We are a start-up selling small desk toys, and we want our first units with test users soon. We need a claw climbing arm: a small robot figure that hangs by one clawed limb from whatever line is at hand.

1. It hangs from a cord, wire or rod up to 5 mm thick. The user sets it by hand and lets go. It stays on and finds its own balance, with nothing to charge.
2. It carries its own weight plus 20 g hung on it.
3. The body hangs at least 90 mm below the line.
4. Wherever the limb bends, it bends at least 90° either way.
5. Folded, it fits a gift box of 70 x 70 x 40 mm inside.
6. It weighs no more than 10 g, so that thin cables and plant wires don't sag.
7. People will play with it. It must take a 10 N tug while hooked, and a 3 N push across the claw when the limb is already bent as far as it goes.
8. The body has a plain flat face for our 18 mm round sticker.
9. A broken piece can be replaced without throwing away the rest.
10. It is used indoors, at 10 to 35 °C.
11. We expect to sell about 50 a year. It is a cheap product, so material and bench time both matter.
12. The maker is a small desktop 3D printing shop with hand tools and a temperature-controlled iron. There is no money for moulds and nobody to trim supports, glue or paint. No part may wait on a delivery.

## Design

**What the figure has to survive**

Hanging is an easy load. With the figure at about 8 g and 20 g on it, the claw carries 0.28 N. The 10 N tug is some 35 times that, so it sizes the hook. The 3 N push is worse still, because a limb about 100 mm long multiplies it at the joint nearest the body. I expect that case to decide the joints.

The box and the 90 mm drop pull against each other. One rigid limb would need about 80 mm between its pins for that drop. It would have to lie across the diagonal of the box, with hardly any room left for the folded body and claw. Three short links would fold smaller, but they add a fourth hinge to print and fit. Two links of 48 mm are enough, so the chain is body, link, link and claw, with three parallel hinges.

With the hip folded 120°, the knee folded 105° the same way and the claw tucked in by 90°, the figure takes about 49 x 65 x 31 mm.

**Holding on without a lock**

A sprung gripper would hold harder, but it needs a spring and a trigger, and a spring has to be ordered. I use an open hook on a free wrist hinge. The inside of the hook is farthest from the wrist pin near the middle of its curve, at 12.5 mm, against 11.4 mm at the tip and at the throat. Under load the line tends to slide to that far point, and the free hinges swing until everything hangs plumb below it. The mouth is 7 mm wide between tip and shank, so a 5 mm rod goes in.

The claw is 2.5 mm thick. Its most loaded section is where the hook leaves the shank, about 3.8 mm deep. The 10 N pull passes about 5 mm from its centre, so 10 × 5 / (2.5 × 3.8² / 6) gives 8 MPa in bending, and about 9 MPa with the direct pull. PLA printed in the plane of the layers should bear about 45 MPa. I therefore print the claw flat, so that every layer is a whole hook. A 0.4 mm radius eases the throat.

**Three hinges of one kind**

The whole figure could be printed in one go with captive pins. Lying flat, those pins would stand upright and bend across their layers, and one broken link would scrap the figure. Separate pieces let me turn each one the way its load runs, and they can be replaced.

Each hinge is a 2.5 mm tongue in a 3.1 mm slot, which leaves 0.3 mm a side. The bar is 5.5 mm square, so each cheek of the fork is 1.2 mm thick. A 3 mm pin runs in a 3.3 mm eye and is held by both cheeks.

The pin has to stay in 1.2 mm of plastic. A press fit would split the cheek or creep loose, and glue could wick into the eye. I make the pin a shoulder rivet. It goes in from the far side, and its 2.2 mm square tenon passes through a 2.4 mm square hole in the near cheek. A hot cupped tip at 180 °C then forms the tenon's tail into a head. The journal's shoulder stops on the inside of that cheek, so the staking force goes down the pin and can't squeeze the fork onto the tongue. The shoulder is small: three slivers 0.3 mm wide, about 1.1 mm² in all. The bench has to press gently.

The pin is printed lying on a flat 1.1 mm from its axis, so its layers run from head to head. The square tenon keeps that flat to the side, away from the hanging load. The roof of the horizontal hole, where a print sags, lies over the same flat.

**Where the stops sit**

The tongue turns until its flank meets the edge of the slot's floor. In the links the floor is 3.6 mm behind the pin, which gives 105° either way. In the body it is 4.8 mm behind, which gives 120° and a longer lever for the stop. That lever matters: 3 N at 106.8 mm is 320 N·mm at the hip. Over 4.8 mm this puts 67 N on the stop, where 3.6 mm would put 89 N.

The shoulders of the tongue stand 5.3 mm from the pin. They pass the corners of a link's fork by 1.0 mm, and clear the side of the body's lug by just over 0.4 mm when the hip is at its stop.

**Links and body**

The links are printed solid, on their side. Laid the other way, the upper cheek would have to bridge the open slot. Stood on end, the links would hang by the bond between layers. On their side the layers run along the pull and the slot stands open.

The bar's size is a trade against mass. Two links of 5.5 mm weigh 3.3 g. At 8 mm they would weigh 7 g and take the figure to nearly 12 g.

The body is a hexagon, 22 mm across its flats and 30.5 mm across its corners, under a 1.1 mm top plate that stands out 0.2 mm all round. The hexagon is a matter of looks, but the plate's flat face takes a circle of about 21.8 mm, enough for the sticker. A lug of the same 5.5 mm section carries the hip's fork, flush with the underside, so body and lug start on the same print bed. Inside, 45% infill is enough for the hexagon. The lug takes the hip's 320 N·mm past four small notches, and its strength at that infill has still to be worked out. A thread looped round the lug rests on the body's shoulders and carries the 20 g.

All seven pieces are black PLA: one body, two links, one claw and three pins. At 50 a year a mould makes no sense, and one filament covers everything. There are no bought parts, motors or cables.

**Putting it together**

I slide the upper link's tongue into the body, push the pin in from the far side, stand its head on an anvil and stake the other end. The lower link and then the claw follow in the same way. To change a piece, I cut off the staked head and fit a new pin.

**Check against the brief**

- **Line up to 5 mm:** met on size, with a 7 mm mouth. The line needs to move only about 1 mm toward the pin to slip past the tip, so holding on while the figure swings is to be tested.
- **20 g carried:** met. 0.28 N puts well under 1 MPa in the hook.
- **Drop of 90 mm:** met. The hip pin hangs 108 mm below the hook's seat, and the lug begins about 106 mm below it.
- **Bend of 90° either way:** met. The least is 105°, at knee and wrist.
- **Box:** met, at about 49 x 65 x 31 mm in 70 x 70 x 40 mm.
- **10 g:** met as drawn, at an estimated 8 g, but open for the thicker bar that the hip needs. Printed solid it would be 6.8 cm³ × 1.24 = 8.4 g.
- **10 N tug:** met by calculation, for a pull along the limb. The hook sees about 9 MPa, and even three times that at the throat's small radius is 27 MPa against 45 MPa. The pin sees about 3 MPa, and the walls beside the eye 10 / (2 × 1.1 × 2.5) = 2 MPa.
- **3 N push at a stop:** missed at the hip, by my estimate. The pin presses the tongue's eye with about 64 N across the layers. Half of that through the 1.1 x 2.5 mm end wall is 12 MPa on average, and two to three times that at the hole's edge. The bond between layers bears perhaps 25 MPa. A first crack may start at about 2 N. At the knee the pin presses with 46 N, which by the same sum can just reach 25 MPa, so it needs the thicker bar and tongue too, and then a test; the wrist sees only 9 N.
- **Sticker:** met. The flat takes a 21.8 mm circle, and the sticker is 18 mm.
- **Replaceable pieces:** met, at the cost of one new pin for each hinge opened.
- **Indoor use:** met. PLA softens near 60 °C, well above the 35 °C asked, though a hot car would ruin it.
- **Cost:** not costed. It comes to about 8 g of filament and three staked heads; printing and bench time have to be clocked and priced before release.
- **No deliveries, supports, glue or paint:** met. The cupped tip is the one special tool.

There is a second weak spot. A push sideways, along the pins, bends the hip's tongue on its thin side: 45 × 5.7 mm³ / 104 mm is about 2.5 N, and the eye, which narrows the tongue, brings it lower still. A 3 N push at the hip's stop can crack the limb as it is, so no figure goes to test users until it has a thicker bar and tongue. A 6.5 mm bar adds about 1.3 g in the links and up to 0.6 g in a body 1 mm deeper, which takes the figure from 8 g to about 9.9 g even before the thicker tongue, so its weight has to be checked along with its strength, bend and folded size. The model still has the 5.5 mm bar, the 2.5 mm tongue and the shallower body.

design.py (build123d, millimetres) builds the pieces and their assembly, and ends with product, the parts list, where each made piece names the folder of its shop programs. Its other words: bodies: what moves as one, the first standing still; joins: how the copies of a body hold; joints: a tree, each at 0 in the pose drawn; stops: copies that meet at the end of a range; order: each copy with the way it comes from, and how far; show: about six seconds of the product at work; set: formed after fitting; yearly: how many are made in a year; spec: the ratings, loads, sizes and flows of such a product; drives: what moves each axis; tools: tool points with their payload.

FILE: design.py
"""A printed figure that hangs by one leg of two links and a hook."""
from math import asin, atan2, cos, degrees, hypot, radians, sin

from build123d import *


# Links
BAR = 5.5  # square section of the links and the lug, width of the claw's shank
LINK_PITCH = 48  # pin to pin
SHOULDER = 5.3  # pin to the tongue's shoulder: the fork's corners swing past it
FORK_END = 3.3  # pin to the square end of a link's fork
END_RADIUS = 0.3  # on the ends of the cheeks and on the shoulders
ROOT_RADIUS = 0.5  # where the tongue leaves its shoulders

# Hinge, alike at hip, knee and wrist
TONGUE = 2.5  # thickness of the tongues and the claw
SIDE_PLAY = 0.3  # between the tongue and each cheek
SLOT = TONGUE + 2 * SIDE_PLAY
SLOT_FLOOR = 3.6  # pin to the floor of a link's slot, whose edges are the stops
HIP_FLOOR = 4.8  # the same in the lug: deeper, as the whole leg levers on this stop
SLOT_RADIUS = 0.2  # in the slot's corners
CHEEK = (BAR - SLOT) / 2
LEAD_IN = 0.3  # at fork mouths and where a pin enters a hole

PUSH_PLAY, RUN_PLAY = 0.2, 0.3  # across the pin, between faces as printed
CHEEK_HOLE = 3.2  # in the far cheek
PIN_D = CHEEK_HOLE - PUSH_PLAY  # the journal
EYE = PIN_D + RUN_PLAY  # running hole in the tongues and the claw
TENON = 2.2  # square: it keeps the pin's flat to the side, away from the load
TENON_CORNER = 0.2  # chamfers that clear the mortise's corners
MORTISE = TENON + PUSH_PLAY  # in the near cheek
HEAD_D = 4.5
HEAD_HEIGHT = 1.5
HEAD_CHAMFER = 0.5

# Body: a hexagon, shortened along the lug, under a slightly larger top plate
BODY_CORNERS = 30.5  # across the corners, along the pins
BODY_FLATS = 22  # across the flats, along the lug
BODY_CENTRE = 21.8  # from the hip pin
BODY_RADIUS = 0.5
PLATE = 1.1
PLATE_LEDGE = 0.2
PLATE_CHAMFER = 0.3
LUG_END = 2.8  # pin to the lug's square end
NOTCH_AT = 8.1  # from the hip pin: a small notch in each edge of the lug, near its root
NOTCH_D, NOTCH_LENGTH = 0.8, 1

# Claw: x along the shank from the pin, y toward the tip
CLAW_HEEL = (6.5, -BAR / 2)
CLAW_BACK = [(11, -1.4), (14.6, 0.4)]
CLAW_OUTSIDE = [(15.6, 2.6), (15.1, 5.2), (13.1, 7.6), (9.3, 9.6), (6.1, 10.3)]
CLAW_INSIDE = [(5.9, 9.8), (9.2, 8.3), (10.8, 6.2), (11.1, BAR / 2)]
HEEL_RADIUS = 10  # blends the shank into the hook's back
THROAT_RADIUS = 0.4  # where the hook leaves the shank, its most loaded place

HIP, KNEE, WRIST = -102, 24, -18


def swing(floor):
    """How far a tongue turns each way, until its flank meets the edge of the slot's floor."""
    return 180 - 2 * degrees(atan2(BAR / 2, floor))


def fork_slot(floor, end):
    """Outline of a fork's slot about its pin, open toward +x, with a lead-in at the mouth."""
    with BuildSketch() as slot:
        half = [(-floor, SLOT / 2), (end - LEAD_IN, SLOT / 2), (end, SLOT / 2 + LEAD_IN)]
        Polygon(*[(x, -y) for x, y in half], *reversed(half), align=None)
        fillet(slot.vertices().group_by(Axis.X)[0], SLOT_RADIUS)
    return slot.sketch


def entry(piece, diameter):
    """The rim of a hole along z on the far side, from which the pin comes."""
    rims = piece.edges().filter_by(GeomType.CIRCLE).filter_by(lambda rim: abs(rim.radius - diameter / 2) < 0.01)
    return rims.group_by(Axis.Z)[0]


def body_outline():
    """The body's hexagon, symmetric about the lug."""
    with BuildSketch() as outline:
        half = [(BODY_FLATS / 2, BODY_CORNERS / 4), (0, BODY_CORNERS / 2), (-BODY_FLATS / 2, BODY_CORNERS / 4)]
        with Locations((BODY_CENTRE, 0)):
            Polygon(*half, *[(-x, -y) for x, y in half], align=None)
        fillet(outline.vertices(), BODY_RADIUS)
    return outline.sketch


def make_body():
    """Origin on the hip pin; the lug points to -y, the top plate lies toward +x."""
    with BuildPart() as body:
        with BuildSketch(Plane.YZ.offset(-BAR / 2)):
            add(body_outline())
        extrude(amount=BAR)
        # Top plate
        with BuildSketch(Plane.YZ.offset(BAR / 2)):
            add(body_outline())
            offset(amount=PLATE_LEDGE)
        extrude(amount=PLATE)
        chamfer(body.faces().sort_by(Axis.X)[-1].edges(), PLATE_CHAMFER)
        # Lug, flush with the underside
        with BuildSketch(Plane.XZ.offset(LUG_END)):
            Rectangle(BAR, BAR)
        extrude(amount=-(LUG_END + BODY_CENTRE))
        fillet(body.edges().filter_by(Axis.X).group_by(Axis.Y)[0], END_RADIUS)
        # Notches
        with BuildSketch(Plane.YZ.offset(-BAR / 2), Plane.YZ.offset(BAR / 2)):
            with Locations((NOTCH_AT, BAR / 2), (NOTCH_AT, -BAR / 2)):
                Circle(NOTCH_D / 2)
        extrude(amount=NOTCH_LENGTH, both=True, mode=Mode.SUBTRACT)
        # Fork: a mortise in the near cheek, a round hole in the far one
        with BuildSketch(Plane.YZ):
            add(fork_slot(HIP_FLOOR, LUG_END), rotation=180)
        extrude(amount=BAR / 2, both=True, mode=Mode.SUBTRACT)
        with BuildSketch():
            Rectangle(MORTISE, MORTISE)
        extrude(amount=BAR / 2, mode=Mode.SUBTRACT)
        with BuildSketch():
            Circle(CHEEK_HOLE / 2)
        extrude(amount=-BAR / 2, mode=Mode.SUBTRACT)
        chamfer(entry(body, CHEEK_HOLE), LEAD_IN)
    return body.part


def make_link():
    """Origin in the tongue's eye; the fork lies along +x."""
    with BuildPart() as link:
        with BuildSketch(Plane.YZ.offset(SHOULDER)):
            Rectangle(BAR, BAR)
        extrude(amount=LINK_PITCH + FORK_END - SHOULDER)
        fillet(link.edges().filter_by(Axis.Y), END_RADIUS)
        # Tongue
        with BuildSketch():
            Circle(BAR / 2)
            Rectangle(SHOULDER, BAR, align=(Align.MIN, Align.CENTER))
        extrude(amount=TONGUE / 2, both=True)
        at_shoulder = link.edges().filter_by(Axis.Y).group_by(Axis.X)[0]
        fillet(at_shoulder.sort_by_distance((SHOULDER, 0, 0))[:2], ROOT_RADIUS)
        Hole(EYE / 2)
        chamfer(entry(link, EYE), LEAD_IN)
        # Fork: a mortise in the near cheek, a round hole in the far one
        with BuildSketch(Plane.XZ):
            with Locations((LINK_PITCH, 0)):
                add(fork_slot(SLOT_FLOOR, FORK_END))
        extrude(amount=BAR / 2, both=True, mode=Mode.SUBTRACT)
        on_pin = Plane(origin=(LINK_PITCH, 0, 0))
        with BuildSketch(on_pin):
            Rectangle(MORTISE, MORTISE)
        extrude(amount=BAR / 2, mode=Mode.SUBTRACT)
        with BuildSketch(on_pin):
            Circle(CHEEK_HOLE / 2)
        extrude(amount=-BAR / 2, mode=Mode.SUBTRACT)
        chamfer(entry(link, CHEEK_HOLE), LEAD_IN)
    return link.part


def make_claw():
    """Origin in the eye; the shank lies along +x and the hook curls back on the +y side."""
    with BuildPart() as claw:
        with BuildSketch() as outline:
            with BuildLine():
                root = CenterArc((0, 0), BAR / 2, 90, 180)
                Line(root @ 1, CLAW_HEEL)
                back = ThreePointArc(CLAW_HEEL, *CLAW_BACK)
                outside = Spline(back @ 1, *CLAW_OUTSIDE)
                inside = Spline(*CLAW_INSIDE)
                TangentArc(outside @ 1, inside @ 0, tangent=outside % 1)  # blunt tip, which all but closes on the link at the stop
                Line(inside @ 1, root @ 0)
            make_face()
            fillet(outline.vertices().sort_by_distance(back @ 0)[0], HEEL_RADIUS)
            fillet(outline.vertices().sort_by_distance(inside @ 1)[0], THROAT_RADIUS)
        extrude(amount=TONGUE / 2, both=True)
        Hole(EYE / 2)
        chamfer(entry(claw, EYE), LEAD_IN)
    return claw.part


def pin_stem(tail=0):
    """The pin without its staked head; the tenon stands out of the near cheek by tail."""
    # Far head, journal
    with BuildPart() as stem:
        with BuildSketch(Plane.XY.offset(-BAR)):
            Circle(HEAD_D / 2)
        extrude(amount=-HEAD_HEIGHT)
        chamfer(stem.edges().sort_by(Axis.Z)[0], HEAD_CHAMFER)
        # Journal: its shoulder bears on the inside of the near cheek, so staking can't pinch the tongue
        with BuildSketch(Plane.XY.offset(-BAR)):
            Circle(PIN_D / 2)
        extrude(amount=BAR - CHEEK)
        # Flat, level with one side of the tenon: the pin is printed lying on it
        split(bisect_by=Plane.XZ.offset(-TENON / 2))
        with BuildSketch(Plane.XY.offset(-CHEEK)) as tenon:
            Rectangle(TENON, TENON)
            chamfer(tenon.vertices(), TENON_CORNER)
        extrude(amount=CHEEK + tail)
    return stem.part


def make_pin():
    """As staked. Origin under the near head; the shank points to -z and its flat to +y."""
    with BuildPart() as pin:
        add(pin_stem())
        # Near head, formed from the tenon's tail; it is cut off to change a link
        with BuildSketch():
            Circle(HEAD_D / 2)
        extrude(amount=HEAD_HEIGHT)
        chamfer(pin.edges().sort_by(Axis.Z)[-1], HEAD_CHAMFER)
    return pin.part


HEAD_EDGE = (HEAD_D / 2 - HEAD_CHAMFER, BAR / 2 + HEAD_HEIGHT)
CORNER_DEPTH = BODY_CORNERS / 2 - BODY_RADIUS * hypot(BODY_FLATS / 2, BODY_CORNERS / 4) / (BODY_FLATS / 2)
RUN, DROP = BODY_CENTRE + HEAD_EDGE[0], CORNER_DEPTH - HEAD_EDGE[1]
LEAN = degrees(atan2(DROP, RUN) + asin((BODY_RADIUS + PLATE_LEDGE) / hypot(RUN, DROP)))
HIP_HEIGHT = HEAD_EDGE[0] * sin(radians(LEAN)) + HEAD_EDGE[1] * cos(radians(LEAN))

LEANING = Location((0, 0, HIP_HEIGHT), (LEAN, 0, 0))
TO_HIP, TO_KNEE, TO_WRIST = Rot(Z=HIP - 90), Pos(LINK_PITCH) * Rot(Z=KNEE), Pos(LINK_PITCH) * Rot(Z=WRIST)
TIP = (LEANING * TO_HIP * TO_KNEE * TO_WRIST * Pos(*CLAW_OUTSIDE[-1], -TONGUE / 2)).position

BODY_AT = Rot(Y=degrees(atan2(-TIP.Z, -TIP.X))) * LEANING
HIP_AT = BODY_AT * TO_HIP
KNEE_AT = HIP_AT * TO_KNEE
WRIST_AT = KNEE_AT * TO_WRIST
FORKS = [HIP_AT * Rot(Z=-HIP), KNEE_AT * Rot(Z=-KNEE), WRIST_AT * Rot(Z=-WRIST)]

if __name__ == "__main__":
    body, link, claw, pin = make_body(), make_link(), make_claw(), make_pin()
    assembly = Compound(children=[
        BODY_AT * body,  # Body-1
        HIP_AT * link,  # Link-1
        KNEE_AT * link,  # Link-2
        WRIST_AT * claw,  # Claw-1
        *[at * Pos(Z=BAR / 2) * pin for at in FORKS],  # Pin
    ])


def point(at, x=0, y=0, z=0):
    return list((at * Pos(x, y, z)).position)


def way(at, x=0, y=0, z=0):
    return list((at * Pos(x, y, z)).position - at.position)


# name, place, posed angle, slot floor, the fork's body and copy, the tongue's body and copy
CHAIN = [
    ("hip", HIP_AT, HIP, HIP_FLOOR, "body", "Body-1", "upper link", "Link-1"),
    ("knee", KNEE_AT, KNEE, SLOT_FLOOR, "upper link", "Link-1", "lower link", "Link-2"),
    ("wrist", WRIST_AT, WRIST, SLOT_FLOOR, "lower link", "Link-2", "claw", "Claw-1"),
]
joints, stops, joins, order = [], [], [], [{"put": ["Body-1"]}]
for n, (name, at, angle, floor, on, fork, moves, tongue) in enumerate(CHAIN, 1):
    ends = [-swing(floor) - angle, swing(floor) - angle]
    # The hinge swings freely and keeps no setting; the robot is picked up to move it.
    joints.append({"name": name, "type": "hinge", "on": on, "moves": moves, "at": point(at), "axis": way(at, z=1),
                   "range": ends, "holds_by": "hand", "lifted": True})
    stops += [{"joint": name, "at": end, "between": [tongue, fork]} for end in ends]
    joins.append([f"Pin-{n}", fork, "stake"])  # shoulder and staked head grip the near cheek; only the tongue turns
    order += [{"put": [tongue], "from": way(at, x=1), "travel": 15},
              {"put": [f"Pin-{n}"], "from": way(at, z=-1), "travel": 15}]

SEAT = CLAW_INSIDE[-2]  # the hook's inside is farthest from the wrist pin here, so a rod settles in it
HOOK_SEAT = point(WRIST_AT, *SEAT)
GRAMS = 8
PAYLOAD = 20
HANGING_LOAD = (GRAMS + PAYLOAD) / 100  # newtons
FINGER_TUG = 10  # newtons, on the hooked robot
FINGER_PUSH = 3  # newtons, across the hook, on a hinge that is already at its stop
HOOK_LEVERS = {"hip": 2 * LINK_PITCH + SEAT[0], "knee": LINK_PITCH + SEAT[0], "wrist": SEAT[0]}
PULL = list((Vector(HOOK_SEAT) - HIP_AT.position).normalized())
BLACK_PLA = {"material": "PLA", "finish": "black plastic"}

product = {
    "name": "3D printed claw climbing arm",
    "yearly": 50,
    "pieces": {
        "Body": {"folder": "body", **BLACK_PLA},
        "Link": {"folder": "link", **BLACK_PLA},
        "Claw": {"folder": "claw", **BLACK_PLA},
        "Pin": {"folder": "pin", **BLACK_PLA, "set": True},
    },
    "bodies": {"body": ["Body-1", "Pin-1"], "upper link": ["Link-1", "Pin-2"],
               "lower link": ["Link-2", "Pin-3"], "claw": ["Claw-1"]},
    "joins": joins,
    "joints": joints,
    "stops": stops,
    "order": order,
    "drives": [],  # passive: every axis is moved by hand
    "tools": [{"on": "Claw-1", "at": HOOK_SEAT, "payload_kg": PAYLOAD / 1000}],
    "show": [
        {"move": {"hip": 45, "knee": -90, "wrist": -45}, "seconds": 1.5},
        {"move": {"hip": -HIP, "knee": -KNEE, "wrist": -30}, "seconds": 1.3},
        {"move": {"wrist": 50}, "seconds": 0.8},
        {"move": {"hip": 40, "knee": 70, "wrist": 70}, "seconds": 1.4},
        {"move": {"hip": 0, "knee": 0, "wrist": 0}, "seconds": 1.2},
    ],
    "spec": {
        "grams": GRAMS,
        "loads": [
            *[{"on": "Claw-1", "newtons": load, "at": HOOK_SEAT, "way": PULL} for load in (HANGING_LOAD, FINGER_TUG)],
            *[{"joint": name, "newton_metres": FINGER_PUSH * lever / 1000} for name, lever in HOOK_LEVERS.items()],
        ],
    },
}
